We rent welding equipment to steel fabricators and keep the fleet running in our own repair shop.
Many customers can't fill a fixed robot cell, so we want a collaborative MIG/MAG welding arm on a hand-pushed cart, with all its equipment on board.

1. We need 300 a year, at about €45,000 each without gas and wire.
2. The arm carries 4 kg at an ISO 9409-1-50-4-M6 flange and reaches at least 1,150 mm from its shoulder axis to its last wrist axis. The torch returns to a point within ±0.2 mm.
3. It welds at 300 A or more with 1.2 mm wire.
4. It carries a 300 mm spool to ISO 544 and a 47-litre gas cylinder, 219 mm across and about 1,500 mm tall. Nobody should lift the spool's middle above 1.1 m.
5. For large work, the arm can be taken off and used standing on the steel beside the cart. Back on the cart, the torch is within 1 mm of where it was.
6. It passes a 1,200 mm doorway and weighs at most 450 kg ready to weld. It stays upright on a 5° slope with the arm in any position, and can be lifted by crane with the cylinder on.
7. Supply is 400 V three-phase from a 32 A CEE socket, up to 15 kW. It works indoors among grinding dust and spatter; IP21 at least.
8. Welders teach it by hand. No stop or mains failure may let the arm drop, and one person must be able to free another from it without mains.
9. We replace worn motors, gears and brakes singly, and want few kinds of spares.
10. The maker is a general machine builder with sheet-metal, machining, welding, painting and assembly shops, and has the usual outside foundries, moulders, grinders, electronics firms and component dealers.

The designer's answer:

## What the arm and cart must bear

Links of 610 and 575 mm and a wrist offset of 110 give a reach of 1,295 mm. Stretched out, with its middle 0.3 m beyond J4, the payload alone loads the shoulder with 4 × 9.81 × 1.485 = 58 N m; with the arm's own weight I estimate 195 N m. The worst case is the shoulder drive's peak of 430 N m.

I estimate the cart at 350 kg, but summing the pieces gives about 400 kg, so lifting is sized for 400.

## Where the heavy things stand

| Choice | Taken | Alternative, and why it loses |
|---|---|---|
| Arm | 150 mm from one end of the deck | In the middle, 590 mm of reach is spent over our own deck |
| Wire feeder | On the deck's other end | On the forearm, its 3 kg drive at 0.9 m adds 26 N m: 221 of J2's 230 |
| Cylinder | Outside one long side | Inside, there is under 600 mm of height; at the rear it blocks mains inlet and fan |
| Arm's foot | Switchable magnets | Bolts need holes in the customer's steel |
| Gears | Strain wave | A planetary gear with 3 arcminutes of play moves the wrist 1.1 mm |

Welder and controls stand opposite the cylinder, to balance it. The cylinder's shelf and the pendant make the cart 1,043 mm wide.

## A foot that leaves the deck

Three magnets of 270 kg stand on a radius of 150 mm. In the worst direction the foot tips over the line between two of them, with the third 225 mm away: 2.65 kN × 0.225 m = 596 N m, against 430.

Against twisting they give only 3 × 2.65 kN × 0.16 × 0.15 m = 190 N m. On the deck, two posts 320 mm apart therefore take J1's peak, 430 / 0.32 = 1.34 kN each. One stands in a hole and one in a slot, with 0.04 mm of play. At 1.8 m that is 0.04 / 320 × 1,800 = 0.225 mm to either side, so the torch may come back 0.45 mm from where it was; 0.08 mm of play would make it 0.9. The posts' straight part reaches 1.5 mm into the plate, 1 mm past its chamfer. However the foot leans, that takes up at most 1² / (2 × 16) = 0.03 mm, so it can't jam; a straight part of 2 mm would take up 1.5² / 32 = 0.07. On the work there are no posts, so the controller limits J1's ramps to an estimated 112 N m.

The foot may stand on steel that carries the welding return. A laminate board, insulating bushes and two ceramic dowels separate the arm from it. Each magnet has a sensor in the stop circuit. It sees only that the magnet is on; since paint and thin steel weaken the pull, it must measure the pull itself.

## One joint in three sizes

Each joint has a frameless motor, a strain wave gear with a crossed roller bearing, a power-off brake and two encoders round a hollow shaft. Rated torque is at most the motor's at 3,000 rpm, times the ratio, less a fifth:

| Axis | Needed, N m | Motor and gear give | Rated / peak | Brake holds |
|---|---|---|---|---|
| J1 | 112 in a ramp | 750 W, 121:1: 231 | 230 / 430 | 194, with J3's brake |
| J2 | 195 | 231 | 230 / 430 | 363 |
| J3 | 86: 4 kg × 0.875 m + 10 kg × 0.53 m | 400 W, 101:1: 103 | 85 / 200 | 162 |
| J4–J6 | 12 for 4 kg at 0.3 m; wrist and hose add a few | 150 W, 101:1: 39 | 30 / 70 | 50 |

The output encoder resolves 19 bits, or 0.02 mm at 1.8 m. The price aim and the wish for few spares lead me to share rotor bearings, encoder rings and boards between the large and medium joints; all three wrist joints are alike.

## Castings joined by tubes

Cast housings hold the joints, and plain tubes set the reach. At the upper tube's bored ends, 430 N m gives 430,000 × 52 / 1.10 million = 20 MPa, so stiffness and handling set the wall. Each seam has a spigot, a locating pin and a ring of radial screws: twelve M5 on the large one, each carrying 430 / (0.068 × 12) = 0.53 kN. The large caps slant by 15°, so that the rim clears the branch on one side and comes down on the other.

## A cabinet that hangs from its deck

The deck is 10 mm steel: it takes magnets, posts and lifting eyes. I count only one diagonal pair of eyes. The worse one lifts about 210 kg, which is 210 / cos 30° = 242 kg along the sling; an M16 eye bears 500.

A rear fan blows in through a filter, so dust isn't drawn in at the vents. At an estimated 500 m³/h, 2 kW of losses warm the air by about 12 °C.

## Materials and processes at 300 carts a year

| Pieces | Material | Process, and what it asks |
|---|---|---|
| Deck, floor, ledges | S235, 10, 6 and 4 mm | Laser; flat, edges broken |
| Walls, door, cover | DC01, 1.5 mm | Laser or punch; folds only at wall edges, one size of vent hole, louvres pressed |
| Foot plate, locating posts | S235, 8 mm; 42CrMo4 | Laser, hole and slot milled; turned, ground. 0.03 to 0.05 mm of play with the posts' zinc on, so hole and slot are masked from paint |
| Feeder frame | S235, 2 to 5 mm | Laser, bend, weld |
| Valve guard | S235, 2 mm | Laser, roll, weld; the slot's edges broken |
| Base, six housings, elbow | A356 | Sand casting round one core; machined seats |
| Tubes, ferrules | 6061-T6 | Drawn tube, bored; turned |
| Hubs, adapter plates, motor cans, J1's brake ring | 6061-T6 | Turned; hub and can seats in one chucking |
| Rotor shafts | 42CrMo4 | Turned, ground |
| Caps | ABS | Injection moulded; 1° draft |
| Seals, seam bands | NBR | Compression moulded |
| Torch bracket, clamp | 6061-T6 | Milled |
| Hose holder | PA12 | Powder printed; no mould |

The price aim also decides the castings. The housings' branches are wider inside than at the mouth, which a sand core forms without costly dies.

Welder, cooler, controller, drives' motors and gears, wire drive, torch, pendant, magnets and casters are bought.

## Current, hose and stops

A bus lead runs through every hollow shaft, and a 48 V pair through all but the last. The 350 A torch hose runs outside, through a holder on the forearm. The arm's cable has 2 m to spare in a coil on the deck.

A stop ends the arc at once, lets the drives ramp down and cuts their power and the brakes' feed after 0.5 s. A 24 V, 1.3 Ah battery holds 31 Wh. Run flat after a mains failure, it could free nobody, so the buffer switches off with half its charge left, and a button in the cabinet's rear wall wakes it. Boards and brakes take 48 V × 1 A = 48 W, and controller and pendant an estimated 40 W, with the fan kept off: the last 15 Wh run them for 15 / 88 h, ten minutes at most, and less at so fast a discharge. How long controller and pendant take to start must be timed, and once this half is spent too, nobody can be freed. While a button in the base is held, it feeds the brake of the joint chosen on the pendant, and the shorted motor lets the joint sink slowly.

## Building and repairing it

Floor, body and deck are welded and coated apart. Cabinet units go in from above, then the deck is screwed on. Joints are built on the bench and joined from the base outward; caps go on once the cables are plugged. For repair, locating pins draw out by their own thread, and a puller groove brings off the encoder rings, after which the brake comes out at the rear, and the gear, then the motor with its can and shaft, at the front. The isolator's switch stays on its panel when the service cover comes off.

## Check against the brief

| Need | Verdict |
|---|---|
| 1. Price | Not costed, which has to be done before release; served by shared joint parts, sand castings and folded sheet |
| 2. Reach, payload | Reach met: 1,295 mm. Payload to be tested: torch, bracket, sensor and grip take 2.9 of the 4 kg, and stretched out with the payload's middle 0.3 m beyond J4, J3 needs 86 N m, just over its rated 85, so its gear's life at that load has to be worked out. So has J2's at 195: its rated 230 comes from the motor alone |
| 2. ±0.2 mm | To be tested |
| 3. Current | Met: 350 A |
| 4. Spool, cylinder | Spool met: its middle at 995 mm. Cylinder missed: it must be raised 195 mm onto its shelf, too heavy a lift by hand. The shelf must hang low enough to roll it on, and its clearance over doorsteps be worked out |
| 5. Arm on the work | Missed: the stop circuit can't tell a magnet that pulls weakly. A sensor for the pull has to be chosen, and the pull at which it stops the arm worked out and tried on painted and thin steel. Arm and foot also lack grips or sling points to be lifted across by, and their mass has to be summed. The rest to be tested; the hose has only 0.7 m to spare, so the foot stays close to the cart |
| 5. Return within 1 mm | To be tested: the posts' play of 0.04 mm allows 0.45 mm at 1.8 m, and the arm's ±0.2 mm adds 0.4, together 0.85 mm. That leaves 0.15 mm for tolerances and wear, of which a play of 0.05 mm, still allowed, takes 0.11. Each post bears on only 1 mm of the plate, and 1.34 kN may dent the slot there, so the return has to be measured again after many hard stops |
| 6. Doorway, mass | Met: 1,043 mm; 350 kg estimated, about 400 by summing |
| 6. Slope | To be tested; estimated 9° with the casters turned inward |
| 6. Crane | Strength met by the sums, with the arm parked; whether the slings clear arm and spool is to be tested |
| 7. Supply, IP21 | Socket met: welder 14, cooler 0.3, arm 0.72 on average and 24 V supply 0.24 make 15.3 kVA, 22 A of 32. The 15 kW isn't shown: the welder's power factor and the supplies' losses have to be summed. IP21 to be tested; the arm aims at IP54 |
| 8. Hand teaching, stops, release | Hand teaching and stops to be tested. Release without mains missed: only 15 Wh wait behind the wake button, ten minutes at most; the start of controller and pendant comes out of that and must be timed. Once they are spent, nobody can be freed, so the brakes need a way to be lifted without this battery. Someone pinned under the arm needs it raised: 195 / 1.295 = 151 N at the wrist, plus the drag of gear and shorted motor, which has to be worked out for one person who also holds the button |
| 9. Repair | Met: gear and brake are changed singly, the motor with the can and shaft that it is bonded to; three kinds of each serve six joints |
| 10. Shops | Met but for powder printing and zinc plating, for which firms have to be found |

Two weak spots remain. If a drive fault drops a brake at speed, I estimate 250 to 290 N m with J2's brake of 3 N m on J1, and a foot standing on the work would twist at 190. J1 therefore has J3's brake of 1.6 N m, on a 4 mm ring because it is that much shorter: 290 × 1.6 / 3 = 155 N m, though J1 runs on nearly twice as long. How far a new brake exceeds its rating must be tested, since a quarter more would twist the foot. The joints' ranges also let the arm reach its own cart; only the controller prevents it. Its limits for joints and space are therefore safety-rated, and with the foot on the work they have to be set for where the cart then stands. A steel guard of 3.4 kg covers the cylinder's valve. It stands on the cylinder's shoulder, is open only on the side away from the arm on the deck, and lifts off when the cylinder is changed. With the foot on the work, the opening may face the arm, and only those limits then keep it off the valve.

The model that follows still lacks the low shelf for the cylinder, the sensors for the magnets' pull, the arm's lifting points and a way to free the brakes with the battery spent. I hold back its release for all four, for the tests of J1's brake and of the start on battery, for the costing, and for the sums for J2's and J3's gears.

design.py (build123d, millimetres) builds the pieces and their assembly, and ends with product, the parts list, where each made piece names the folder of its shop programs. Its other words: bodies: what moves as one, the first standing still; joins: how the copies of a body hold; joints: a tree, each at 0 in the pose drawn; stops: copies that meet at the end of a range; couples: gears, screws, belts and cables; rolls: how it runs on the floor; cables: drawn only; order: each copy with the way it comes from, and how far; show: about six seconds of the product at work; along: threaded on before the wire is fixed; yearly: how many are made in a year; spec: the ratings, loads, sizes and flows of such a product; drives: what moves each axis; tools: tool points with their payload. Part 1 of 5:

FILE: design.py
"""Cobot welding cart: a six-axis arm on a magnetic foot, with torch, wire feeder, gas cylinder and a closed cabinet on casters."""

import math
from functools import cache
from types import SimpleNamespace

from build123d import *


# ---------------------------------------------------------------- standard parts
CLEAR = {3: 3.4, 4: 4.5, 5: 5.5, 6: 6.6, 8: 9, 10: 11, 12: 13, 16: 17}  # clearance holes
COARSE_CLEAR = {5: 5.8}  # ISO 273 coarse, for holes that lie far apart
PITCH = {3: 0.5, 4: 0.7, 5: 0.8, 6: 1, 8: 1.25, 10: 1.5, 12: 1.75, 16: 1.5, 22: 1.5, 50: 1.5}  # from M16 on: panel threads
CAP_HEAD = {3: 5.5, 4: 7, 5: 8.5, 6: 10, 8: 13}  # ISO 4762
BUTTON_HEAD = {4: (7.6, 2.2), 5: (9.5, 2.75), 6: (10.5, 3.3), 8: (14, 4.4)}  # ISO 7380
LOCK_NUT = {5: (8, 4.7, 6.2), 8: (13, 6.8, 9.2), 12: (18, 10.8, 14.4)}  # ISO 7040: across flats, height of the hexagon, and with the insert
PANEL_NUT, WELD_NUT, EYE_NUT = {16: (20, 5), 22: (27, 5), 50: (58, 6)}, {4: (7, 3.5), 8: (14, 6.5)}, (24, 14.8)  # across flats, height; DIN 928; ISO 4032 M16
SUNK_HEAD = 2.24  # ISO 10642 head, in diameters
PANEL_HOLE, GLAND_HOLE = 22.5, 16.5  # IEC 60947-5 buttons; M16 glands
PANEL_FLATS, SHANK_FLATS = 20.1, 19.8  # the quarter-turn's double-D cut-out, 22.5 x 20.1, and the shanks that it keeps from turning
THICK_WASHER = (21, 8.4, 4)  # DIN 7349 M8
FIT, WIDE_FIT, BOND, LEAD_IN = 0.04, 0.1, 0.1, 0.5  # play of a pilot, of one over 50 and of a bonded sleeve, off the shaft; chamfer
EDGE_BREAK = 0.3  # the chamfer that takes the burr off cut edges that a hand meets
SEAT_K5, PUSH_IN, STRETCH = 0.01, 0.1, 0.6  # interference of a bearing's turning ring, of ribbed plugs, and of rubber lips and bands; a bearing's other ring slides

# ---------------------------------------------------------------- arm: links, pose and payload
ARM_AT = (0, -440)
UPPER_ARM, FOREARM = 610, 575
UPPER_TUBE, FORE_TUBE, TUBE_WALL, SLEEVE, SLEEVE_WALL = 104, 88, 3, 30, 4
SEAT_WALL, CROSS_PIN, CROSS_PIN_ANGLES = 2.7, (6, 8), (0, 180)  # what the bored ends leave of a tube's wall; the pins that clock its ferrules
SPIGOT_RELIEF = 0.4  # a ferrule bears on its collar only: its spigot ends so far off the socket's floor
ELBOW_LEG, ELBOW_BEND = 76, 60
SWING, LEAN, FOLD, WRIST_TILT, WRIST_ROLL = -3.5, 31.5, 86, 23.5, 2  # J1 to J5 as the arm stands
PAYLOAD = 4  # torch, bracket, sensor and grip take 2.9 kg of the payload

# ---------------------------------------------------------------- joint modules: z runs from the seam toward the cap, x toward the branch
SEAM_GAP, SLIDE_RING, SINK = 1, 0.8, 0.5
SEAL_SEAT, SEAL_BODY, SEAL_LIP, LIP_PRESS = (3, 3.5), 1.7, (0.9, 1.6), 0.5  # the seam seal's seat, wide and deep; its body's height; its lip's thickness and reach, and how far it is bent
CAST_LEDGE, CAST_OVER, LUG_WIDTH, LUG_DEPTH = 3, 40, 10, 16
CAN_FLOOR, CAN_NOTCH, ADAPTER_PILOT, FLEX_FLANGE, FLEX_WALL, NOSE_GAP = 10, 8, 3, 3, 0.7, 4
CLIP_MARGIN, CLIP_PLAY, SEAM_PIN, PIN_PLAY, CABLE_BUSH = 1.5, 0.1, 4, 0.02, (0.5, 6)
GEAR_ANGLES, HUB_ANGLES = range(15, 360, 30), [22.5 * k for k in range(16)]  # the gears' catalogue pattern
BEARING_WIDTH, WAVE_SPRING, SEAL_WIDTH, CORD, CORD_GROOVE = 7, 1, 4, 1.5, (2, 1.15)
RETAINER, RETAINER_NIP, RETAINER_ANGLES, SEAL_ROOM, TUBE_BEARING, TUBE_SEAL, TUBE_PLAY = 3, 0.1, (45, 135, 225, 315), 5, 4, 3, 0.01
SPACER, BOARD, BOARD_HOLE, SENSOR_GAP = 10, 1.6, 3.2, 2.4
OUTPUT_RING, NONIUS_CIRCLE, NONIUS_CHIP, NONIUS_GAP = 34, 27, 0.9, 0.4  # the output ring, the circle between its two tracks, the height of the chip that reads them, and the air between
RING_LIP, PULLER_GROOVE = 0.8, (1, 1.5)  # the motor ring's stop, and its groove for a puller
CAP_SEAT, CAP_BOSS, CAP_POCKET, DRAFT = 3, 9, 6.2, 1
GASKET, GASKET_REBATE = 1.5, 1
LUG_ANGLES, BRAKE_ANGLES = (60, 180, 300), (0, 120, 240)
PLUG_ANGLES = {"branch power": 28, "branch bus": -34, "motor": 105, "brake": -78, "tube power": -148, "tube bus": 148}
POWER_WAYS, POWER_INSET, POWER_REACH, POWER_HEIGHT = {"branch power": -1, "tube power": 1}, 9.5, 16, 5.4  # XT30 that lie on the board: the way round that each faces, its middle from the rim, and its plug's end
RIBBON_ANGLES = {"driver": 270, "reader": 210}

# What lies behind the gear is shared by the large and the medium joint
POWER_END = dict(board_name="large", bearing="6806", bearing_bore=30, bearing_od=42, shaft_bore=19, flat=0.75, tube=17, tube_wall=1.5, tube_bearing="6703", tube_seat=23, brake=68, post_circle=60,
                 board=84, plug_circle=68, motor_ring=48, lead=3, lead_pitch=7.8, lead_hole=2.15, rotor_seat=33, collar=37, boss=50, lip=38, clip=1.5, clip_groove=27.6, snap_groove=28.8, retainer=64, retainer_circle=54)
WRIST_END = dict(board_name="small", bearing="6805", bearing_bore=25, bearing_od=37, shaft_bore=17, flat=0.5, tube=15, tube_wall=1, tube_bearing="6702", tube_seat=21, brake=60, post_circle=52,
                 board=66, plug_circle=52, motor_ring=44, lead=1.5, lead_pitch=4.6, lead_hole=1.15, rotor_seat=28, collar=31, boss=40, lip=32, clip=1.2, clip_groove=22.9, snap_groove=24, retainer=53, retainer_circle=44)


class Sizes(SimpleNamespace):
    __hash__ = object.__hash__


def module(**sizes):
    """A joint's sizes, with the heights of its stack worked out from the front."""
    j = Sizes(**sizes)
    j.hub_floor = -j.depth + j.floor
    j.wave_at = j.hub_floor + NOSE_GAP
    j.groove_at = j.wave_at - j.clip - CLIP_PLAY
    j.nose = j.groove_at - CLIP_MARGIN
    j.adapter_at = j.gear_at + j.gear_width
    j.can_at = j.adapter_at + j.adapter
    j.ledge = j.can_at + j.can_flange
    j.shoulder_at = j.can_at + RETAINER_NIP
    j.front_bearing = j.shoulder_at - BEARING_WIDTH
    j.snap_at = j.front_bearing - j.clip
    j.seat_at = j.snap_at - CLIP_MARGIN
    j.seal_at = j.front_bearing - SEAL_ROOM - SEAL_WIDTH
    j.stack_at = j.can_at + ADAPTER_PILOT + 1 + j.turns
    j.rear_bearing = j.stack_at + j.stack + j.turns + 2
    j.brake_at = j.rear_bearing + CAN_FLOOR
    j.brake_end = j.brake_at + j.brake_height
    j.disc_at = j.brake_end - 9
    j.shaft_end = j.brake_end + 4.5
    j.reader_at = j.brake_end + SPACER
    j.driver_at = j.reader_at + BOARD + SPACER
    j.tube_at, j.tube_end = 1.2 - j.depth, j.driver_at + BOARD + 0.3
    j.journal = j.bearing_bore - 1
    j.flats = j.journal - 2 * j.flat
    j.drive_flats = j.flats + SEAT_K5
    j.screw_angles = [(k + 0.5) * 360 / j.screws for k in range(j.screws)]
    return j


# Rated torque is at most the motor's at 3000 rpm times the ratio, with a fifth lost in the gear; J2 holds 195 N m with arm and payload stretched out
LARGE = module(
    name="large", barrel=156, wall=5, axis=92, reach=96, branch=152, blend=6, rim=156, slant=15, cap=155, cap_side=13, cap_crown=4, cap_edge=9, cap_wall=2.5, lug_circle=136, gasket_bore=145,
    step=148, band=15, spigot=136, depth=18, screw=5, screws=12, screw_at=-8, seam_screw=16, floor=6, hub_screw=16,
    gear_size=32, ratio=121, gear=142, gear_circle=132, race=116, spline=110, spline_circle=100, pitch=81, gear_at=9, gear_width=24, gear_screw=50, gear_grams=2970,
    adapter=8, o_ring=110, spline_ring=84, can=112, can_flange=5, ledge_end=60, sleeve=152, stator=104, air=64, stack=26, turns=7, watts=750, motor_grams=(900, 330),
    brake_height=20, brake_screw=25, brake_torque=3, brake_grams=440, rated=230, peak=430, speed=120, **POWER_END)
MEDIUM = module(
    name="medium", barrel=120, wall=4.5, axis=64, reach=78, branch=116, blend=4, rim=122, slant=0, cap=120, cap_side=18, cap_crown=3, cap_edge=8, cap_wall=2.5, lug_circle=102, gasket_bore=114,
    step=113, band=13, spigot=103, depth=15, screw=4, screws=8, screw_at=-6.5, seam_screw=12, floor=6, hub_screw=16,
    gear_size=25, ratio=101, gear=110, gear_circle=102, race=90, spline=85, spline_circle=77, pitch=64, gear_at=7, gear_width=21, gear_screw=40, gear_grams=1350,
    adapter=7, o_ring=82, spline_ring=66, can=84, can_flange=4, ledge_end=51, sleeve=118, stator=76, air=48, stack=20, turns=6, watts=400, motor_grams=(420, 130),
    brake_height=16, brake_screw=20, brake_torque=1.6, brake_grams=330, rated=85, peak=200, speed=180, **POWER_END)
SMALL = module(
    name="small", barrel=94, wall=4, axis=48, reach=62, branch=90, blend=3, rim=96, slant=0, cap=94, cap_side=32, cap_crown=3, cap_edge=8, cap_wall=2, lug_circle=78, gasket_bore=89,
    step=87, band=11, spigot=78, depth=13, screw=3, screws=6, screw_at=-5.5, seam_screw=10, floor=5, hub_screw=12,
    gear_size=17, ratio=101, gear=80, gear_circle=74, race=64, spline=60, spline_circle=54, pitch=43, gear_at=6, gear_width=18, gear_screw=35, gear_grams=570,
    adapter=6, o_ring=58, spline_ring=45, can=66, can_flange=3, ledge_end=42, sleeve=90, stator=60, air=40, stack=14, turns=5, watts=150, motor_grams=(180, 55),
    brake_height=15, brake_screw=20, brake_torque=0.5, brake_grams=160, rated=30, peak=70, speed=180, **WRIST_END)

# Tube ends: the socket that takes it, the tube, the collar's length and its rounding
FERRULES = {"Shoulder ferrule": (LARGE, UPPER_TUBE, 20, 16), "Elbow ferrule": (MEDIUM, UPPER_TUBE, 5, 3),
            "Forearm ferrule": (MEDIUM, FORE_TUBE, 12, 9), "Wrist ferrule": (SMALL, FORE_TUBE, 4, -0.5)}
UPPER_SPAN, FORE_SPAN = UPPER_ARM - LARGE.reach - MEDIUM.reach, FOREARM - ELBOW_LEG - SMALL.reach
UPPER_LENGTH = UPPER_SPAN - FERRULES["Shoulder ferrule"][2] - FERRULES["Elbow ferrule"][2]
FORE_LENGTH = FORE_SPAN - FERRULES["Forearm ferrule"][2] - FERRULES["Wrist ferrule"][2]

# ---------------------------------------------------------------- base and magnetic foot
BASE_HEIGHT, BASE_FOOT, BASE_RIM, BASE_MOUTH, BASE_CIRCLE, BASE_SEAT, BASE_POCKET, BUSH = 74, 208, 9, 148, 180, 9, 24, (11, 23.5, 3)
BASE_ANGLES = range(30, 360, 60)
BASE_DOWEL, BASE_DOWEL_ANGLES, BASE_DOWEL_DEPTH, BASE_SLOT = (10, 20), (0, 180), 10, 2  # between the bolts; one stands in a hole of the base, and one in a slot so much longer
INLET_ANGLE, INLET_AT, INLET_FACE, INLET_PAD, SPOT_FACE = 120, -42, 98, 30, 24
RELEASE_ANGLE, RELEASE_FACE, RELEASE_BACK = 60, 81.5, 22  # the brake release button: from the inlet, its face from the axis, its length
INSULATOR, FOOT_PLATE, FOOT_HUB, FOOT_LOBE, FOOT_REACH, FOOT_SLOT = 4, 8, 216, 76, 188, 16
MAGNET, MAGNET_HEIGHT, MAGNET_RADIUS, MAGNET_SCREWS, MAGNET_ANGLES, LEVER_ANGLE = 60, 68, 150, 42, (-30, 90, 210), 45
MAGNET_ROTOR, MAGNET_NOTCH, PROBE, PROBE_AT, PROBE_TIP, PROBE_BACK = 28, 3, 12, 52, 12, 24  # the sensor that reads a magnet's rotor: thread, height, length in and out of the magnet
FOOT_GLAND, FOOT_GLAND_WAY = (40, 60), 26  # radius and angle of the gland for the sensors' lead
LOCATOR_RADIUS, LOCATOR_ANGLES, FOOT_EAR, LOCATOR_HOLE, LOCATOR_SLOT = 160, (0, 180), 40, 16, 4  # two posts on the deck: one stands in a hole of the foot plate, and one in a slot so much longer
LOCATOR, LOCATOR_PILOT, LOCATOR_PLAY, LOCATOR_LAND, LOCATOR_CONE, LOCATOR_THREAD = (24, 62), (14, 8), 0.04, 1.5, (4, 18), 26  # body and pilot; what of its pin stands in the plate; its cone's tip and length

# ---------------------------------------------------------------- tool: z runs out of the flange, x toward the torch
RING, RING_HEIGHT, RING_BORE, LIGHT_HEIGHT, FLANGE, RING_CIRCLE, TOOL_BOARD = 96, 35, 72, 7, 10, 84, 76
FLANGE_SPIGOT, FLANGE_PILOT, LIGHT_PLAY, LIGHT_HOLE, LIGHT_ANGLES = 91, 2, 0.1, 5, [22.5 + 45 * k for k in range(8)]
FLANGE_SEAT, FLANGE_BACK = FLANGE_PILOT - RING_HEIGHT, FLANGE + LIGHT_HEIGHT + FLANGE_PILOT
RING_ANGLES, BUTTON_ANGLES, BUTTON_AT, BUTTON = (0, 90, 180, 270), (38, 65), -23, 12
TOOL_PLUGS = {"bus": (24, 175), "buttons": (24, 320), "sensor": (24, 245)}
ISO_CIRCLE, ISO_PILOT, ISO_RECESS, ISO_PIN, ISO_ANGLES = 50, 31.5, 6, 6, (45, 135, 225, 315)  # ISO 9409-1-50-4-M6
ISO_PILOT_PLAY = 0.07  # the adapter's pilot is e8, so that it goes in together with the dowel
TOOL_WAY, KEY_PIN, KEY_AT, KEY_DEPTH = 14, 3, (38.5, 225), 6  # one pin clocks board and flange
ADAPTER, ADAPTER_LENGTH, ADAPTER_FLAT, ADAPTER_SEAT, ADAPTER_BORE = 72, 52, 32, 12, 24
SENSOR, SENSOR_LENGTH, SENSOR_CIRCLE, SENSOR_ANGLES = 88, 50, 58, (15, 105, 195, 285)
GRIP, GRIP_LENGTH, GRIP_BORE, GRIP_ROOF, GRIP_CIRCLE, GRIP_ANGLES, PAD_ANGLE, PAD_AT = 62, 96, 46, 8, 30, (0, 120, 240), -18, 66
PAD_THICK, PAD_SCREWS = 2.5, (-16, 16)
TORCH_OFFSET, TORCH_SEAT, NECK, NECK_BEND_AT, NECK_ANGLE, NECK_TIP, NOZZLE, NOZZLE_LENGTH, TORCH_TOP, TORCH_NUT = 140, 44, 25, 444, 22, 98, 28, 52, -44, 166
BRACKET_WIDTH, BRACKET_SCREWS, BRACKET_SEAT = 26, (24, 42), 14
BRACKET_OUTLINE = [(ADAPTER_FLAT, 15), (76, 15, 10), (100, 35, 3), (100, 116), (82, 116, 3), (74, 70, 20), (56, 51, 12), (ADAPTER_FLAT, 51)]
CLAMP_AT, CLAMP_LENGTH, CLAMP_BACK, CLAMP_WIDTH, CLAMP_SPAN, CLAMP_GAP, CLAMP_EAR, CLAMP_WALL, CLAMP_SCREWS = 82, 34, 100, 68, 56, 1, 12, 8, (90, 108)
MOUNT_PIN, MOUNT_PINS, TORCH_KEY = (4, 14), ((8.5, -12), (-8.5, 12)), (10, 4)  # two dowels about the middle of each bolted face; the key pin's length, and how far it stands into the torch
HOSE, HOLDER_AT, HOLDER_HEIGHT, HOLDER_WIDTH, HOLDER_EYE, HOLDER_GAP, HOLDER_FOOT, BAND_CLAMP = 28, 282, 76, 20, 31, 20, 26, (12, 0.8)
HOLDER_BOSS, HOLDER_PILOT = (12, 10), 3.8  # across, and from the eye's bore; the hole for its thread-forming screw

# ---------------------------------------------------------------- cart
CART_WIDTH, CART_LENGTH, CART_CORNER, INSET = 700, 1200, 65, 10
DECK_WIDTH, DECK_LENGTH, DECK_CORNER = CART_WIDTH - 2 * INSET, CART_LENGTH - 2 * INSET, CART_CORNER - INSET
CASTER_HEIGHT, FLOOR_RIM, FLOOR_PLATE, DECK_RIM, DECK_PLATE, DECK, RIM_BAR = 169, 20, 6, 30, 10, 820, 4
FLOOR = CASTER_HEIGHT + FLOOR_RIM + FLOOR_PLATE
BODY_TOP = DECK - DECK_PLATE - DECK_RIM
LEDGE, LEDGE_WIDTH, WALL, POST, POST_LEG, RETURN = 4, 45, 1.5, 2, 80, 20
WALL_LOW, WALL_HIGH = FLOOR + LEDGE, BODY_TOP - LEDGE
BODY_BOLTS = [(x, y) for x in (-320, 320) for y in (-500, 0, 500)]
DECK_PAD, DECK_BEAMS, FLOOR_BEAMS, BEAM_WIDTH, BEAM_WALL = 24, (-400, -130, 170), (-250, 240), 40, 2
BEAM_LENGTH = DECK_WIDTH - 2 * RIM_BAR
CASTERS = [(x, y) for y in (-485, 485) for x in (-250, 250)]
WHEEL, TREAD, TRAIL, CASTER_HOLES, CASTER_PAD, CASTER_PLATE = 132, 42, 25, (72, 90), (100, 120), 4
EYE, EYES = 16, [(x, y) for y in (-545, 545) for x in (-305, 305)]  # all four are slung, within 30 degrees of upright, and either diagonal pair bears the whole cart
EYE_RING, EYE_BORE, EYE_HEIGHT, EYE_COLLAR, EYE_NECK = 63, 35, 62, (35, 4), (24, 12)  # DIN 580 M16, the stock size that bears the cart; collar and neck: across, and height above the seat
EYE_SHANK, EYE_PITCH = 27, 2
HANDLE_LENGTH, HANDLE_SPAN, SIDE_HANDLE, END_HANDLE = 168, 140, 47, 66
SIDE_HANDLES, END_HANDLES = [(-300, -398), (300, -398)], [(-174, 540), (174, 540)]
ARM_ENTRY, FEED_ENTRY, ENTRY, ARM_CABLE = (-125, -190), (10, 300), 50, 11
ARM_COIL, ARM_TURNS = 105, 4  # the arm's spare cable lies round its entry
FEED_LINES = {"welding": (-9, -5, 15), "motor": (7, -13, 7), "valve": (15, -2, 5), "coolant out": (9, 11, 7), "coolant back": (-4, 13, 7)}  # place in the entry, diameter

# Walls, each seen from outside: x to the right of its middle, y above the floor
DOOR, DOOR_MIDDLE, DOOR_CORNER, DOOR_GAP = (490, 474), 465, 20, 3
VENT, VENT_PITCH = 7, 16
DOOR_VENTS, COVER_VENTS, FAR_VENTS = (0, 465, 21, 21), (151, 381, 36, 15), (200, 420, 24, 12)  # middle, columns, rows
HINGE_AXIS, HINGE_HEIGHTS, DOOR_SWING = (-261, -12), (320, 610), 100
LATCH_AT, CAM_REACH, CAM_PLATE, STRIKE, DOOR_RIB, DOOR_RIBS = (196, 500), 56, 5, (25, 10, 120), (15, 2, 420), (280, 660)
LATCH_PLAY, LATCH_STUD, STAY_X, STAY_FOOT = 0.5, (-74, 10), 150, (17, -545)  # the stud's place below the latch's axis, and its length
STAY_EYE, STAY_LEAD, STAY_BEND, STAY_SLACK = 6, 45, 20, [(70, 3), (-60, 3), (-60, 70)]  # the rope's height on its studs, its straight ends, its bends, and its loop on the ledge
NAME_PLATE, NAME_PLATE_AT = (144, 32, 1), (152, 262)
COVER, COVER_AT, COVER_LAP = (692, 524), (151, 489), 22
COVER_SCREWS = [(COVER_AT[0] + x, COVER_AT[1] + y) for y, xs in ((250, (-200, 0, 200)), (157, (335,)), (-250, (-330, 0, 330))) for x in xs]
LOUVRE, LOUVRE_X, LOUVRE_LOW, LOUVRE_PITCH, LOUVRE_COUNT = (116, 9, 4), -425, 226, 14, 8
SHORT_LOUVRE, SHORT_LOUVRE_AT = (80, 9, 4), (-297, 240)
STOP_AT, PORT_AT, GLAND_AT, ISOLATOR_AT = (-458, 725), (-452, 622), (-300, 282), (450, 704)
ISOLATOR_PLATE = 18
ISOLATOR_FIXINGS = [(-18, -18), (18, 18)]
HOOK_X, HOOK_WIDTH, HOOK_TOP, HOOK_LOW, HOOK_SHEET, HOOK_LIP, HOOK_REACH, HOOK_SCREWS = -280, 60, 712, 546, 3, 20, (38, 48), (590, 670)
PENDANT, PENDANT_AT = (312, 209, 22), (-222, 660)
MAINS_AT, MAINS_FLANGE, MAINS_HOLES, MAINS_WAY, WORK_AT = (130, 690), (75, 8), 60, 50, (240, 280)  # IEC 60309, 32 A
WAKE_AT = (200, 560)  # the button that starts the battery buffer without mains
FAN_AT, FAN, FAN_WAY, FAN_HOLES, GUARD_WIRE = (-110, 620), (225, 80, 4), 200, 170, 2  # side, depth, flange
FILTER, FILTER_MAT, FILTER_LEDGE, GRILLE, GRILLE_SCREWS, GRILLE_SLOTS = (320, 40, 2), (292, 20), 8, 4, 306, (11, 14, 20)  # the fan's filter: side, depth, back; its mat; the grille's slots, wide, apart and how many
VENT_MAT, MAT_BORDER = 10, 10
CYLINDER, CYLINDER_HEIGHT, CYLINDER_AT = 219, 1482, (-470, 300)
GUARD, GUARD_SHEET, GUARD_SLOT, GUARD_SEAT, GUARD_SPAN = 221, 2, 110, 120, (-162, 108)  # the valve's guard: its bore, sheet and slot, the bore of its inner ring, and its reach below and above the valve's foot
GUARD_REST = -52 - 12 * (GUARD_SEAT / 2 - 34) / (CYLINDER / 2 - 34)  # where that ring meets the cylinder's sloping shoulder
SHELF, STRAP_HEIGHTS, STRAP_WIDTH, STRAP_SHEET, STRAP_SPAN, STRAP_BAR, PAD_LENGTH, PAD_RUBBER, BEARER_SPAN = 260, (260, 745), 40, 3, 290, (330, 12), 80, 12, 120
CYLINDER_PAD = -CYLINDER_AT[0] - CYLINDER / 2 - CART_WIDTH / 2
BEARER_LENGTH = -CYLINDER_AT[0] + CYLINDER / 2 - DECK_WIDTH / 2 - 30

# Inside the cabinet: middle on the floor; width, length, height. Welder and controls stand opposite the cylinder, and the cooler behind the door, away from the switchgear
WELDER_AT, WELDER = (165, -220), (270, 600, 440)
COOLER_AT, COOLER = (-110, -300), (230, 440, 300)
DRAIN, DRAINS = 12, [(-270, -340), (-270, -130), (-110, -20), (-10, -20)]
SHELF_AT, CONTROL_SHELF, CONTROLLER = (170, 335), (250, 360, 130), (230, 280, 180)
SUPPLY_AT, SUPPLY, LOGIC_AT, LOGIC_SUPPLY = (230, 335), (130, 240, 86), (100, 335), (90, 240, 50)
BUFFER_AT, BUFFER, STANDBY_AT, STANDBY_SUPPLY = (-70, 290), (90, 160, 120), (-180, 290), (90, 160, 40)
FLOOR_UNITS = {"Welder": (WELDER, WELDER_AT), "Cooler": (COOLER, COOLER_AT), "Power supply": (SUPPLY, SUPPLY_AT), "Logic supply": (LOGIC_SUPPLY, LOGIC_AT),
               "Battery buffer": (BUFFER, BUFFER_AT), "Standby supply": (STANDBY_SUPPLY, STANDBY_AT)}
RETURN_PORT, PORT_DEPTH, FLOW_SWITCH = (15, 190), 12, (24, 60, 20)  # the cooler's return, from its middle; the switch in it: across flats, body, barb
FOOT_LIP, FOOT_SHEET, SHELF_SHEET = 24, 3, 3

# The switch panel hangs from the upper ledge and faces the service cover
PANEL_X, PANEL_SPAN, PANEL_DROP, PANEL_FLANGES, PANEL_SCREWS = 240, (110, 490), 240, (95, 75), [(320, y) for y in (130, 300, 470)]
RAIL_AT, RAIL_LENGTH, RAIL_SCREWS, DEVICE_HEIGHT = (265, 630), 300, 280, 84
SWITCHGEAR = {"Earth terminal": (36, [378]), "Breaker": (54, [331]), "Branch breaker": (54, [276]), "Contactor": (45, [224, 177]), "Safety relay": (23, [141])}  # width, and places along the cart
ISOLATOR_BODY, ISOLATOR_SCREWS, ISOLATOR_SHAFT, ISOLATOR_SHANK = (72, 48, 64), 88, 6, 24

# Wire feeder: y from its front, z above the deck
FEEDER_Y, TRAY_X, TRAY_LENGTH, TRAY_LIP, TRAY_SHEET = -20, (-170, 256), 450, 20, 3
TRAY_SCREWS = [(x, y) for x in (-140, 90) for y in (225, 400)]
FRAME_X, FRAME_SHEET, HOOD_SHEET, FRAME_FRONT, FRAME_SLOPE, FRAME_HEIGHT, FRAME_DEPTH, FRAME_EAR, FRAME_POST = (55, 248), 3, 2, 174, 140, 270, 222, 9, 24
WIRE_X, WIRE_Z, ROLL, ROLL_Y, FEED_PLATE, FEED_MOTOR = 186, 115, 30, (92, 148), (150, 176), 64
FEED_STAND, FEED_SCREWS, STAND_SHEET = (64, 176, 176), [(74, 68), (166, 68), (120, 162)], 5
FEED_MIDDLE, FEED_PINION, FEED_CIRCLE, FEED_ANGLES = (120, 90), 27, 48, (210, 270, 330)
VALVE_SCREWS, VALVE_HEIGHT, INCH_BUTTON = (105, 205), 48, (88, 105)
SPOOL, SPOOL_WIDTH, SPOOL_BORE, SPOOL_X, SPOOL_AT, SPOOL_STAND_X = 300, 103, 50.5, 140, (385, 175), 120  # ISO 544 D300

UP, DOWN = (Align.CENTER, Align.CENTER, Align.MIN), (Align.CENTER, Align.CENTER, Align.MAX)
CORNER = (Align.MIN, Align.MIN, Align.MIN)
FLIP = Rot(180, 0, 0)


# ================================================================ features that many pieces share
def polar(radius, angle):
    return radius * math.cos(math.radians(angle)), radius * math.sin(math.radians(angle))


def pilot_radius(bore):
    """Of what slides into that bore."""
    return (bore - (WIDE_FIT if bore > 50 else FIT)) / 2


def circle_of(diameter, angles):
    return [polar(diameter / 2, a) for a in angles]


def radial(radius, angle, z):
    """A place on a barrel, with its z pointing outward."""
    return Rot(0, 0, angle) * Pos(radius, 0, z) * Rot(0, 90, 0)


def outline(points, plane=Plane.XY):
    """A closed sketch; a third number rounds that corner, or chamfers it if negative."""
    turn = sum(a[0] * b[1] - a[1] * b[0] for a, b in zip(points, points[1:] + points[:1]))
    with BuildSketch(plane) as sketch:
        Polygon(*[p[:2] for p in points[::1 if turn > 0 else -1]], align=None)
        for x, y, size in (p for p in points if len(p) > 2):
            corner = sketch.vertices().sort_by_distance((x, y, 0))[0]
            fillet(corner, size) if size > 0 else chamfer(corner, -size)
    return sketch.sketch


def section(points):
    """Half a round piece, as (radius, z)."""
    return outline(points, Plane.XZ)


def ring_profile(outside, inside, low, high, edge=0):
    """A ring's section, with its edges broken by so much."""
    return [(d / 2, z, *[-edge] * (edge > 0)) for d, z in ((inside, low), (outside, low), (outside, high), (inside, high))]


def ring(*sizes):
    return section(ring_profile(*sizes))


def block(x, y, z, mode=Mode.ADD):
    """A box between pairs of coordinates."""
    with Locations((x[0], y[0], z[0])):
        Box(x[1] - x[0], y[1] - y[0], z[1] - z[0], align=CORNER, mode=mode)


def holes(places, diameter, depth):
    """Holes down each place's z."""
    with Locations(*places):
        Cylinder(diameter / 2, depth, align=DOWN, mode=Mode.SUBTRACT)


def tapped(places, size, depth):
    """Blind threads, drilled three pitches deeper."""
    holes(places, size, depth)
    holes(places, size - PITCH[size], depth + 3 * PITCH[size])


def sunk(places, size, depth, below=0):
    """Countersunk holes for ISO 10642 heads that lie so far below the face."""
    with Locations(*places):
        CounterSinkHole(CLEAR[size] / 2, SUNK_HEAD * size / 2 + below, depth, 90)


def on(points, z, way=1):
    """Places at height z on a face that looks up (1) or down (-1)."""
    return [Pos(x, y, z) * (Rot() if way > 0 else FLIP) for x, y in points]


def double_d(diameter, flats, z):
    with BuildSketch(Plane.XY.offset(z)) as sketch:
        Circle(diameter / 2)
        Rectangle(flats, diameter + 2, mode=Mode.INTERSECT)
    return sketch.sketch


def oblong(at, width, extra, depth, mouth=0):
    """A slot down a place's z that is so much longer along its x than it is wide, with its mouth chamfered by so much."""
    with BuildSketch(Plane(at)) as slot:
        SlotCenterToCenter(extra, width)
    extrude(slot.sketch, -depth, mode=Mode.SUBTRACT)
    if mouth:
        with BuildSketch(Plane(at)) as lead_in:
            SlotCenterToCenter(extra, width + 2 * mouth)
        extrude(lead_in.sketch, -mouth, taper=45, mode=Mode.SUBTRACT)


def folded(skin, sheet, y):
    """The section at y of a bent sheet whose upper skin runs through these (x, z); a third number is that bend's inside radius, else the sheet's thickness."""
    ways = [(Vector(b[:2]) - Vector(a[:2])).normalized() for a, b in zip(skin, skin[1:])]
    upper, lower = [], []
    for point, before, after in zip(skin, ways[:1] + ways, ways + ways[-1:]):
        mitre = Vector(before.Y + after.Y, -before.X - after.X) * (sheet / (1 + before.dot(after)))
        inside, turn = point[2] if len(point) > 2 else sheet, before.cross(after).Z
        radii = [(), ()] if abs(turn) < 1e-6 else [(inside,), (inside + sheet,)][::1 if turn > 0 else -1]
        upper.append((*point[:2], *radii[0]))
        lower.append((point[0] + mitre.X, point[1] + mitre.Y, *radii[1]))
    return outline(upper + lower[::-1], Plane.XZ.offset(-y))


def vent_field(x, y, columns, rows):
    """Staggered vent holes about a middle."""
    return [(x + (i - (columns - 1) / 2 + (k % 2) / 2 - 0.25) * VENT_PITCH, y + (k - (rows - 1) / 2) * VENT_PITCH) for k in range(rows) for i in range(columns)]


def corners(width, length, at=(0, 0)):
    return [(at[0] + x * width / 2, at[1] + y * length / 2) for y in (-1, 1) for x in (-1, 1)]


def foot_holes(size, at=(0, 0)):
    """Screw holes in the lips at both ends of a case."""
    return corners(size[0] - 50, size[1] + FOOT_LIP, at)


# ================================================================ standard parts
def hex_socket(across, top, depth):
    with BuildSketch(Plane.XY.offset(top)) as key:
        RegularPolygon(across / 2, 6, major_radius=False)
    extrude(key.sketch, -depth, mode=Mode.SUBTRACT)


def make_cap_screw(size, length):
    with BuildPart() as screw:
        revolve(section([(0, -length), (size / 2, -length), (size / 2, 0), (CAP_HEAD[size] / 2, 0), (CAP_HEAD[size] / 2, size), (0, size)]))
        hex_socket(0.8 * size, size, 0.55 * size)
    return screw.part


def make_sunk_screw(size, length):
    head = SUNK_HEAD * size / 2
    with BuildPart() as screw:
        revolve(section([(0, -length), (size / 2, -length), (size / 2, size / 2 - head), (head, 0), (0, 0)]))
        hex_socket(0.62 * size, 0, 0.44 * size)
    return screw.part


def make_button_screw(size, length):
    head, height = BUTTON_HEAD[size]
    with BuildPart() as screw:
        revolve(section([(0, -length), (size / 2, -length), (size / 2, 0), (head / 2, 0), (head / 2, 0.3 * height), (0.42 * size, height), (0, height)]))
        hex_socket(0.62 * size, height, 0.6 * height)
    return screw.part


def make_tapping_screw(size, length):
    with BuildPart() as screw:
        revolve(section([(0, -length), (0.1 * size, -length), (size / 2, 0.8 * size - length), (size / 2, 0), (0.95 * size, 0), (0.95 * size, 0.48 * size), (0.63 * size, 0.83 * size), (0, 0.83 * size)]))
        hex_socket(0.62 * size, 0.83 * size, 0.45 * size)
    return screw.part


def hexagon(size, across, height):
    with BuildSketch() as plan:
        RegularPolygon(across / 2, 6, major_radius=False)
        Circle(size / 2, mode=Mode.SUBTRACT)
    extrude(plan.sketch, height)


def make_lock_nut(size):
    across, height, top = LOCK_NUT[size]
    with BuildPart() as nut:
        hexagon(size, across, height)
        revolve(section([(size / 2, height), (0.47 * across, height), (0.4 * across, top), (size / 2, top)]))
    return nut.part


def make_panel_nut(size):
    with BuildPart() as nut:
        hexagon(size, *PANEL_NUT[size])
    return nut.part


def make_eye_nut():
    with BuildPart() as nut:
        hexagon(EYE, *EYE_NUT)
    return nut.part


def make_weld_nut(size):
    across, height = WELD_NUT[size]
    with BuildPart() as nut:
        Box(across, across, height, align=UP)
        holes([(0, 0, height)], size, height)
    return nut.part


def make_pull_dowel(length):
    """Set with medium thread-locker, and drawn out by its own thread when a joint is changed."""
    r = (SEAM_PIN - PIN_PLAY) / 2
    with BuildPart() as dowel:
        revolve(section([(0, 0), (r, 0, -0.4), (r, length), (1.25, length), (1.25, length - 5), (0, length - 5)]))
    return dowel.part


def make_pin(size, length):
    with BuildPart() as pin:
        revolve(section([(0, 0), (size / 2, 0, -0.3), (size / 2, length, -0.3), (0, length)]))
    return pin.part


def make_ring(outside, inside, low, high, edge=0):
    """Washers, bearing rings, seals and lengths of tube."""
    with BuildPart() as piece:
        revolve(ring(outside, inside, low, high, edge))
    return piece.part


def make_spacer():
    with BuildPart() as spacer:
        with BuildSketch():
            RegularPolygon(2.75, 6, major_radius=False)
        extrude(amount=SPACER)
        Cylinder(1.5, 6, align=DOWN)
        holes([(0, 0, SPACER)], 3, 7)
    return spacer.part


# ================================================================ arm: castings
def branch_of(j):
    """The mouth of a housing's branch, z pointing out."""
    return radial(j.reach, 0, j.axis)


def rim_of(j):
    return Pos(0, 0, j.rim) * Rot(0, -j.slant, 0)


ELBOW_MOUTH = radial(ELBOW_LEG, 0, -ELBOW_LEG)


def seam_screws(j, radius):
    return [radial(radius, a, j.screw_at) for a in j.screw_angles]


def socket(j, mouth, crown):
    """What every seam has: a bore for the spigot, a ring of countersunk holes and a hole for the locating pin."""
    bore = section([(0, -j.depth), (j.spigot / 2, -j.depth), (j.spigot / 2, -LEAD_IN), (j.spigot / 2 + LEAD_IN, 0), (0, 0)])
    revolve(mouth * bore, Axis(mouth), mode=Mode.SUBTRACT)
    wall = crown - j.spigot / 2 + 1
    sunk([mouth * at for at in seam_screws(j, crown)], j.screw, wall, SINK)
    holes([mouth * radial(crown, 0, j.screw_at)], SEAM_PIN, wall)


def banded_socket(j, mouth):
    """A socket with a step for the seam band."""
    with Locations(mouth):
        Cylinder(j.barrel / 2 + 10, 2 * CAST_OVER, align=UP, mode=Mode.SUBTRACT)
    revolve(mouth * ring(j.barrel + 20, j.step, -j.band, 1), Axis(mouth), mode=Mode.SUBTRACT)
    socket(j, mouth, j.step / 2)


def spigot_holes(j):
    wall = (j.spigot - j.spline) / 2 + 0.3
    holes(seam_screws(j, j.spigot / 2), j.screw, wall)
    holes([radial(j.spigot / 2, 0, j.screw_at)], SEAM_PIN, wall)


def lug_shape(j):
    with BuildSketch(Plane.XY.offset(-LUG_DEPTH)) as lugs:
        with PolarLocations(j.lug_circle / 2 + 8, len(LUG_ANGLES), LUG_ANGLES[0]):
            SlotCenterToCenter(16, LUG_WIDTH)
    return lugs.sketch


@cache
def housing_skin(j):
    """Barrel and branch, blended, and longer than the piece at all three ends."""
    with BuildPart() as skin:
        with Locations((0, 0, -CAST_OVER)):
            Cylinder(j.barrel / 2, j.rim + 3 * CAST_OVER, rotation=(0, 0, 180), align=UP)
        with Locations(radial(0, 0, j.axis)):
            Cylinder(j.branch / 2, j.reach + CAST_OVER, align=UP)
        fillet(skin.edges().filter_by(GeomType.BSPLINE), j.blend)
    return skin.part


@cache
def housing_room(j):
    """The cored room: a ledge for the module's screws, a cable way into the branch, and three lugs for the cap."""
    front, neck, rear, top = j.gear / 2 - 2, j.can / 2 - 2, j.barrel / 2 - j.wall, j.rim + 2 * CAST_OVER
    wide, narrow, floor = j.branch / 2 - j.wall, j.spigot / 2 - CAST_LEDGE, j.reach - j.depth
    with BuildPart() as room:
        way = section([(0, 0), (wide, 0), (wide, floor - 13), (narrow, floor - 7), (narrow, j.reach + CAST_OVER), (0, j.reach + CAST_OVER)])
        revolve(radial(0, 0, j.axis) * way, Axis(radial(0, 0, j.axis)))
        holes([(0, 0, j.ledge_end)], j.sleeve, j.ledge_end + CAST_OVER)
        revolve(Rot(0, 0, 180) * section([(0, -CAST_OVER), (front, -CAST_OVER), (front, j.ledge - 2, 2), (neck, j.ledge - 2), (neck, j.ledge_end), (rear, j.ledge_end, 3), (rear, top), (0, top)]))
        extrude(rim_of(j) * lug_shape(j), LUG_DEPTH + 6, mode=Mode.SUBTRACT)
    return room.part


def gear_screws(j):
    return circle_of(j.gear_circle, GEAR_ANGLES)


def cap_screws(j):
    return [rim_of(j) * at for at in on(circle_of(j.lug_circle, LUG_ANGLES), 0)]


def seal_seat(j):
    """Radius and floor of the seam seal's seat."""
    return j.gear / 2 + SEAL_SEAT[0], SEAM_GAP + SEAL_SEAT[1]


def make_housing(j):
    with BuildPart() as housing:
        add(housing_skin(j))
        add(housing_room(j), mode=Mode.SUBTRACT)
        split(bisect_by=Plane.XY.offset(SEAM_GAP), keep=Keep.TOP)
        split(bisect_by=Plane(rim_of(j)), keep=Keep.BOTTOM)
        mouth, floor = seal_seat(j)
        seat = [(0, 0), (mouth + LEAD_IN, 0), (mouth + LEAD_IN, SEAM_GAP), (mouth, SEAM_GAP + LEAD_IN), (mouth, floor), (j.gear / 2 + LEAD_IN, floor), (j.gear / 2, floor + LEAD_IN), (j.gear / 2, j.ledge),
                (j.can / 2 + 0.3, j.ledge), (j.can / 2 + 0.3, j.ledge_end + 1), (0, j.ledge_end + 1)]
        revolve(section(seat), mode=Mode.SUBTRACT)  # one bore pilots can, adapter plate and gear, and the seam seal sits in its mouth
        holes(on(gear_screws(j), j.ledge, -1), j.screw, j.ledge_end - j.ledge + 0.5)
        tapped(cap_screws(j), 3, 9)
        revolve(rim_of(j) * ring(j.barrel + 20, j.gasket_bore, -GASKET_REBATE, 1), Axis(rim_of(j)), mode=Mode.SUBTRACT)
        banded_socket(j, branch_of(j))
    return housing.part


def elbow_tube(radius, over):
    """A round section swept through the elbow, and so far past both mouths."""
    with BuildPart() as tube:
        with BuildLine() as path:
            FilletPolyline((0, 0, over), (0, 0, -ELBOW_LEG), (ELBOW_LEG + over, 0, -ELBOW_LEG), radius=ELBOW_BEND)
        with BuildSketch(Plane.XY.offset(over)):
            Circle(radius)
        sweep(path=path.wire())
    return tube.part


def elbow_room(over):
    """The cored way, narrowed to a ledge behind each socket."""
    j = MEDIUM
    with BuildPart() as room:
        add(elbow_tube(j.branch / 2 - j.wall - 1, over))
        for mouth in (Pos(), ELBOW_MOUTH):
            ledge = section([(j.spigot / 2 - CAST_LEDGE, over + 1), (j.spigot / 2 - CAST_LEDGE, -j.depth - 5), (j.branch / 2, -j.depth - 9), (j.branch / 2, over + 1)])
            revolve(mouth * ledge, Axis(mouth), mode=Mode.SUBTRACT)
    return room.part


def make_elbow():
    with BuildPart() as elbow:
        add(elbow_tube(MEDIUM.branch / 2, 5))
        add(elbow_room(10), mode=Mode.SUBTRACT)
        for mouth in (Pos(), ELBOW_MOUTH):
            banded_socket(MEDIUM, mouth)
    return elbow.part


def base_skin(below, above):
    """The bell with the pad for the arm's inlet, with so much stock at foot and mouth."""
    top, low = LARGE.branch / 2, -BASE_HEIGHT
    with BuildPart() as bell:
        revolve(section([(0, low - below), (BASE_FOOT / 2 + 0.3, low - below), (BASE_FOOT / 2, low + BASE_RIM, 2), (BASE_FOOT / 2 - 7, low + BASE_RIM + 2, 6),
                         (top + 0.6, -LARGE.band - 7, 25), (top, above), (0, above)]))
        with BuildSketch(Plane.XY.offset(low + BASE_RIM - 1)):
            with Locations((INLET_FACE - 11, 0)):
                RectangleRounded(28, INLET_PAD, 4)
        extrude(amount=INLET_AT + 14 - low - BASE_RIM + 1, taper=1.5)
    return bell.part


def base_room(below, above):
    neck, low = LARGE.spigot / 2 - CAST_LEDGE, -BASE_HEIGHT
    return section([(0, low - below), (BASE_MOUTH / 2 + 0.03 * below, low - below), (BASE_MOUTH / 2, low), (BASE_MOUTH / 2 - 1, low + 24), (neck, -LARGE.depth - 6), (neck - 1, above), (0, above)])


INLET, RELEASE = radial(INLET_FACE, 0, INLET_AT), radial(RELEASE_FACE, RELEASE_ANGLE, INLET_AT)
BASE_DOWELS = on(circle_of(BASE_CIRCLE, BASE_DOWEL_ANGLES), -BASE_HEIGHT, -1)


def make_base():
    bolts = circle_of(BASE_CIRCLE, BASE_ANGLES)
    with BuildPart() as base:
        add(base_skin(0, 2))
        revolve(base_room(1, 3), mode=Mode.SUBTRACT)
        banded_socket(LARGE, Pos())
        holes(on(bolts, 0), BASE_POCKET, BASE_HEIGHT - BASE_SEAT)
        holes(on(bolts, 0), BUSH[0], BASE_HEIGHT)
        holes([at * Pos(0, 0, 15) for at in (INLET, RELEASE)], SPOT_FACE, 15)  # spot faces and threads for the arm's inlet and the brake release
        holes([INLET, RELEASE], 16, 34)
        holes(BASE_DOWELS[:1], BASE_DOWEL[0], BASE_DOWEL_DEPTH)
        oblong(BASE_DOWELS[1], BASE_DOWEL[0], BASE_SLOT, BASE_DOWEL_DEPTH)
    return base.part

# ================================================================ arm: caps, bands, tubes
def cap_section(j, inset):
    """The cap's outside, or its inside one wall further in."""
    foot, side, top = j.cap / 2 - inset, j.cap_side - inset, j.cap_side + j.cap_crown - inset
    shoulder = foot - side * math.tan(math.radians(DRAFT))
    with BuildSketch(Plane.XZ) as sketch:
        with BuildLine():
            Polyline((0, top), (0, 0), (foot, 0), (shoulder, side))
            TangentArc((0, top), (shoulder, side), tangent=(1, 0))
        make_face()
        fillet(sketch.vertices().sort_by_distance((shoulder, side, 0))[0], j.cap_edge - inset)
    return sketch.sketch


def cap_outside(j):
    """The cap as a solid dome, with the pockets of its three screws."""
    screws = circle_of(j.lug_circle, LUG_ANGLES)
    with BuildPart() as dome:
        revolve(cap_section(j, 0))
        with Locations(*on(screws, CAP_SEAT)):
            Cone(CAP_POCKET / 2, CAP_POCKET / 2 + 0.5, 40, align=UP, mode=Mode.SUBTRACT)
        holes(on(screws, CAP_SEAT), CLEAR[3], CAP_SEAT)
    return dome.part


def cap_inside(j):
    """Each screw's boss is tied to the side wall by a rib, or joins it fully, with rounded roots, where it stands close."""
    close = j.cap - 2 * j.cap_wall - j.lug_circle - CAP_BOSS < 4
    with BuildPart() as room:
        revolve(cap_section(j, j.cap_wall))
        with BuildSketch() as bosses:
            with PolarLocations(j.lug_circle / 2, len(LUG_ANGLES), LUG_ANGLES[0]):
                Circle(CAP_BOSS / 2)
                Rectangle(16, CAP_BOSS if close else 0.5 * j.cap_wall, align=(Align.MIN, Align.CENTER))
        extrude(bosses.sketch, 40, taper=-DRAFT, mode=Mode.SUBTRACT)
        if close:
            fillet([e for e in room.edges(Select.NEW) if e.center().Z > 1], j.cap_wall / 2)
    return room.part


def make_cap(j):
    with BuildPart() as cap:
        add(cap_outside(j))
        add(cap_inside(j), mode=Mode.SUBTRACT)
    return cap.part


def make_gasket(j):
    """Lies in the rim's rebate; the cap squeezes it by a third, and stops on the lugs."""
    return make_ring(j.cap, j.gasket_bore, 0, GASKET)


def make_band(j):
    bore = (j.step - STRETCH) / 2
    with BuildPart() as band:
        revolve(section([(bore, -j.band), (j.branch / 2 + 0.5, -j.band, 0.8), (j.branch / 2 + 0.5, 0, 0.8), (bore, 0)]))
    return band.part


def make_slide_ring(j):
    """The seam seal's lip runs on it, and presses it onto the socket's face."""
    return make_ring(j.branch + 1, j.spigot + 0.5, 0, SLIDE_RING)


def make_seam_seal(j):
    """Pressed into the housing's mouth. Its greased lip points outward, against dust and spatter, and is drawn free."""
    (seat, floor), bore, tip = seal_seat(j), j.gear / 2 + 0.2, SLIDE_RING - LIP_PRESS
    (thick, reach), rim, under = SEAL_LIP, seat + PUSH_IN, floor - SEAL_BODY
    slant = thick / math.sqrt(2)
    with BuildPart() as seal:
        revolve(section([(bore, floor), (bore, tip + reach), (bore + reach, tip), (bore + reach + slant, tip + slant), (bore + thick, tip + reach + 2 * slant - thick), (bore + thick, under),
                         (rim, under), (rim, floor, -0.3)]))
    return seal.part


def ferrule_profile(j, tube, collar, rounding):
    sleeve, tip, end = (tube - 2 * SEAT_WALL - BOND) / 2, SPIGOT_RELIEF - j.depth, collar + SLEEVE
    bore, mouth, spigot = tube / 2 - TUBE_WALL - SLEEVE_WALL, j.spline / 2, pilot_radius(j.spigot)
    turn = (2, 2 + min(abs(mouth - bore), collar - 6)) if mouth > bore else (0, bore - mouth)
    return [(mouth, tip, -LEAD_IN), (spigot, tip, -LEAD_IN), (spigot, 0), (j.branch / 2, 0, -0.3), (j.branch / 2, collar, rounding), (sleeve, collar),
            (sleeve, end, -1), (bore, end, -LEAD_IN), (bore, turn[1]), (mouth, turn[0])]


def cross_pins(tube, *heights):
    return [radial(tube / 2, a, z) for z in heights for a in CROSS_PIN_ANGLES]


def ferrule_pins(name):
    """In one plane with the seam's pin."""
    _, tube, collar, _ = FERRULES[name]
    return cross_pins(tube, collar + SLEEVE / 2)


def make_ferrule(name):
    with BuildPart() as ferrule:
        revolve(section(ferrule_profile(*FERRULES[name])))
        spigot_holes(FERRULES[name][0])
        holes(ferrule_pins(name), *CROSS_PIN)
    return ferrule.part


def link_tube_profile(diameter, length):
    outside, bore, seat, deep = diameter / 2, diameter / 2 - TUBE_WALL, diameter / 2 - SEAT_WALL, SLEEVE + 1
    return [(seat, 0), (outside, 0), (outside, length), (seat, length), (seat, length - deep), (bore, length - deep), (bore, deep), (seat, deep)]


def tube_pins(diameter, length):
    return cross_pins(diameter, SLEEVE / 2, length - SLEEVE / 2)


def make_link_tube(diameter, length):
    """Its faced ends square the ferrules and its bored seats centre them; the cross pins, in one plane, make the joints' axes parallel."""
    with BuildPart() as tube:
        revolve(section(link_tube_profile(diameter, length)))
        holes(tube_pins(diameter, length), *CROSS_PIN)
    return tube.part


# ================================================================ joint module: made pieces
def hub_profile(j):
    spigot, seat = pilot_radius(j.spigot), (j.tube + FIT) / 2
    return [(j.tube / 2 - j.tube_wall, -j.depth, -LEAD_IN), (spigot, -j.depth, -LEAD_IN), (spigot, SEAM_GAP + 1, -LEAD_IN), (j.spline / 2, SEAM_GAP + 1, -LEAD_IN), (j.spline / 2, j.hub_floor),
            (seat, j.hub_floor, -0.3), (seat, j.tube_at), (j.tube / 2 - j.tube_wall, j.tube_at)]


def hub_screws(j):
    return circle_of(j.spline_circle, HUB_ANGLES)


def make_hub(j):
    with BuildPart() as hub:
        revolve(section(hub_profile(j)))
        sunk(on(hub_screws(j), -j.depth, -1), j.screw, j.floor + 0.1, 0.1)
        spigot_holes(j)
    return hub.part


def centre_tube_sizes(j):
    """Ground outside, for the lip seal and the bearing that run on it."""
    return j.tube - TUBE_PLAY, j.tube - 2 * j.tube_wall, j.tube_at, j.tube_end, 0.3


def make_centre_tube(j):
    return make_ring(*centre_tube_sizes(j))


def adapter_profile(j):
    rim, pilot = pilot_radius(j.gear), pilot_radius(j.stator)
    return [(j.lip / 2, j.seal_at, -0.3), (j.boss / 2, j.seal_at, -1), (j.boss / 2, j.adapter_at), (rim, j.adapter_at, -LEAD_IN), (rim, j.can_at, -0.3), (pilot, j.can_at),
            (pilot, j.can_at + ADAPTER_PILOT, -LEAD_IN), (pilot - 3, j.can_at + ADAPTER_PILOT), (pilot - 3, j.can_at), (j.bearing_od / 2, j.can_at, -0.3),
            (j.bearing_od / 2, j.front_bearing), (j.lip / 2, j.front_bearing)]


def retainer_screws(j):
    return circle_of(j.retainer_circle, RETAINER_ANGLES)


def make_bearing_retainer(j):
    """Clamps the front bearing's outer ring, which stands proud of its seat, against the wave generator's pull."""
    with BuildPart() as retainer:
        revolve(ring(j.retainer, j.collar + 2, 0, RETAINER))
        sunk(on(retainer_screws(j), RETAINER), 3, RETAINER, 0.1)
    return retainer.part


def cord_groove(bore, z):
    """For an O-ring in a face that looks down: it is squeezed 23%, and fills 77%."""
    revolve(ring(bore + CORD + CORD_GROOVE[0], bore + CORD - CORD_GROOVE[0], z, z + CORD_GROOVE[1]), mode=Mode.SUBTRACT)


def make_adapter_plate(j):
    with BuildPart() as plate:
        revolve(section(adapter_profile(j)))
        cord_groove(j.o_ring, j.adapter_at)
        holes(on(gear_screws(j), j.can_at), CLEAR[j.screw], j.adapter)
        holes(on(retainer_screws(j), j.can_at), 3, j.adapter)  # thread-locker seals them
    return plate.part


def can_profile(j):
    flange, stop, spring = pilot_radius(j.gear), j.stack_at + j.stack, j.rear_bearing + BEARING_WIDTH + WAVE_SPRING
    return [(j.stator / 2, j.can_at, -LEAD_IN), (flange, j.can_at, -0.3), (flange, j.ledge, -LEAD_IN), (j.can / 2, j.ledge), (j.can / 2, j.brake_at, -1), (j.lip / 2, j.brake_at, -0.3),
            (j.lip / 2, spring), (j.bearing_od / 2, spring), (j.bearing_od / 2, j.rear_bearing, -0.3), (j.stator / 2 - 1.5, j.rear_bearing), (j.stator / 2 - 1.5, stop), (j.stator / 2, stop)]


def lead_radius(j):
    """Where the motor's lead leaves the winding."""
    return j.stator / 2 - 5


def make_motor_can(j):
    with BuildPart() as can:
        revolve(section(can_profile(j)))
        holes(on(gear_screws(j), j.ledge), CLEAR[j.screw], j.can_flange)
        holes(on(circle_of(j.post_circle, BRAKE_ANGLES), j.brake_at), 3, CAN_FLOOR)
        with BuildSketch(Plane.XY.offset(j.brake_at)):
            with Locations((0, lead_radius(j) + 10)):
                SlotCenterToCenter(20, CAN_NOTCH, rotation=90)
        extrude(amount=-CAN_FLOOR - 2, mode=Mode.SUBTRACT)
    return can.part


def shaft_profile(j, stock=0):
    """With stock: as turned, before the bearing seats and the seal's track are ground."""
    seat, journal, shoulder, bore = (j.bearing_bore + SEAT_K5) / 2 + stock, j.journal / 2, j.rotor_seat / 2, j.shaft_bore / 2
    rear_end, seal, bearing = j.rear_bearing + BEARING_WIDTH, j.tube_seat / 2, (j.tube_seat - SEAT_K5) / 2
    return [(seal, j.nose, -0.2), (journal + stock, j.nose, -0.3 - stock), (journal + stock, j.seat_at - 1 + 2 * stock), (seat, j.seat_at + 2 * stock), (seat, j.shoulder_at), (shoulder, j.shoulder_at), (shoulder, j.can_at + 2),
            (j.collar / 2, j.can_at + 2, -0.3), (j.collar / 2, j.stack_at), (shoulder - FIT / 2, j.stack_at), (shoulder - FIT / 2, j.rear_bearing, -0.3), (seat, j.rear_bearing),
            (seat, rear_end - 2 * stock), (journal, rear_end + 1), (journal, j.shaft_end, -0.3), (bearing, j.shaft_end, -0.2), (bearing, j.shaft_end - TUBE_BEARING), (bore, j.shaft_end - TUBE_BEARING),
            (bore, j.nose + TUBE_SEAL), (seal, j.nose + TUBE_SEAL)]


def shaft_flats(j):
    """From where to where the flats run that drive the wave generator and the brake's disc, which floats on them."""
    return (j.nose, j.gear_at - 1), (j.disc_at - 1, j.shaft_end)


def shaft_grooves(j):
    """Diameter and span of the grooves for the wave generator's circlip (DIN 471) and the front bearing's snap ring (SW)."""
    return (j.clip_groove, (j.groove_at, j.wave_at)), (j.snap_groove, (j.snap_at, j.front_bearing))


def make_rotor_shaft(j):
    with BuildPart() as shaft:
        revolve(section(shaft_profile(j)))
        for diameter, span in shaft_grooves(j):
            revolve(ring(j.collar, diameter, *span), mode=Mode.SUBTRACT)
        for span, flats in zip(shaft_flats(j), (j.drive_flats, j.flats)):
            for side in ((flats / 2, j.collar), (-j.collar, -flats / 2)):
                block(side, (-j.collar, j.collar), span, Mode.SUBTRACT)
    return shaft.part


def make_brake_ring():
    """Fills up behind J1's brake, which is J3's and shorter than J2's, and centres it on the can."""
    j, thick = LARGE, LARGE.brake_height - MEDIUM.brake_height
    bore, pilot = j.journal / 2 + 3, pilot_radius(j.lip)
    with BuildPart() as filler:
        revolve(section([(bore, -1.5), (pilot, -1.5), (pilot, 0), (j.brake / 2, 0), (j.brake / 2, thick), (j.lip / 2, thick, -0.3), (j.lip / 2, thick - 2), (bore, thick - 2)]))
        holes(on(circle_of(j.post_circle, BRAKE_ANGLES), thick), CLEAR[3], thick)
    return filler.part


def board_bore(j):
    """Both boards clear the centre tube."""
    return j.tube + 2


def make_joint_board(j, reading):
    with BuildPart() as board:
        with BuildSketch():
            Circle(j.board / 2)
            Circle(board_bore(j) / 2, mode=Mode.SUBTRACT)
            with Locations(*circle_of(j.post_circle, LUG_ANGLES)):
                Circle(BOARD_HOLE / 2, mode=Mode.SUBTRACT)
            if not reading:  # the motor's three leads are soldered in
                with PolarLocations(j.plug_circle / 2, 1, PLUG_ANGLES["motor"]), GridLocations(0, j.lead_pitch, 1, 3):
                    Circle(j.lead_hole / 2, mode=Mode.SUBTRACT)
        extrude(amount=BOARD)
    return board.part


# ================================================================ joint module: bought units, to their catalogue sizes
def race(j, play):
    """The line between the crossed roller bearing's rings; the rollers stand in its vee."""
    middle, r = j.gear_at + (j.gear_width - FLEX_FLANGE) / 2, j.race / 2 + play
    return [(r, middle - 3), (r + 2.5, middle), (r, middle + 3)]


def make_outer_ring(j):
    end = j.adapter_at - FLEX_FLANGE
    with BuildPart() as outer:
        revolve(section([(j.race / 2 + 0.05, j.gear_at), *race(j, 0.05), (j.race / 2 + 0.05, end), (pilot_radius(j.gear), end), (pilot_radius(j.gear), j.gear_at, -LEAD_IN)]))
        holes(on(gear_screws(j), end), CLEAR[j.screw], j.gear_width)
    return outer.part


def make_inner_ring(j):
    end = j.adapter_at - FLEX_FLANGE - 1
    with BuildPart() as inner:
        revolve(section([(j.pitch / 2 + 2, j.gear_at), (j.race / 2, j.gear_at), *race(j, 0), (j.race / 2, end), (j.pitch / 2 + 2, end)]))
    return inner.part


def make_circular_spline(j):
    with BuildPart() as spline:
        revolve(section([(j.pitch / 2 + 0.1, j.hub_floor), (pilot_radius(j.spline), j.hub_floor, -LEAD_IN), (pilot_radius(j.spline), j.gear_at), (j.pitch / 2 + 0.1, j.gear_at)]))
        holes(on(hub_screws(j), j.hub_floor, -1), j.screw, j.gear_at - j.hub_floor)
        cord_groove(j.spline_ring, j.hub_floor)
    return spline.part
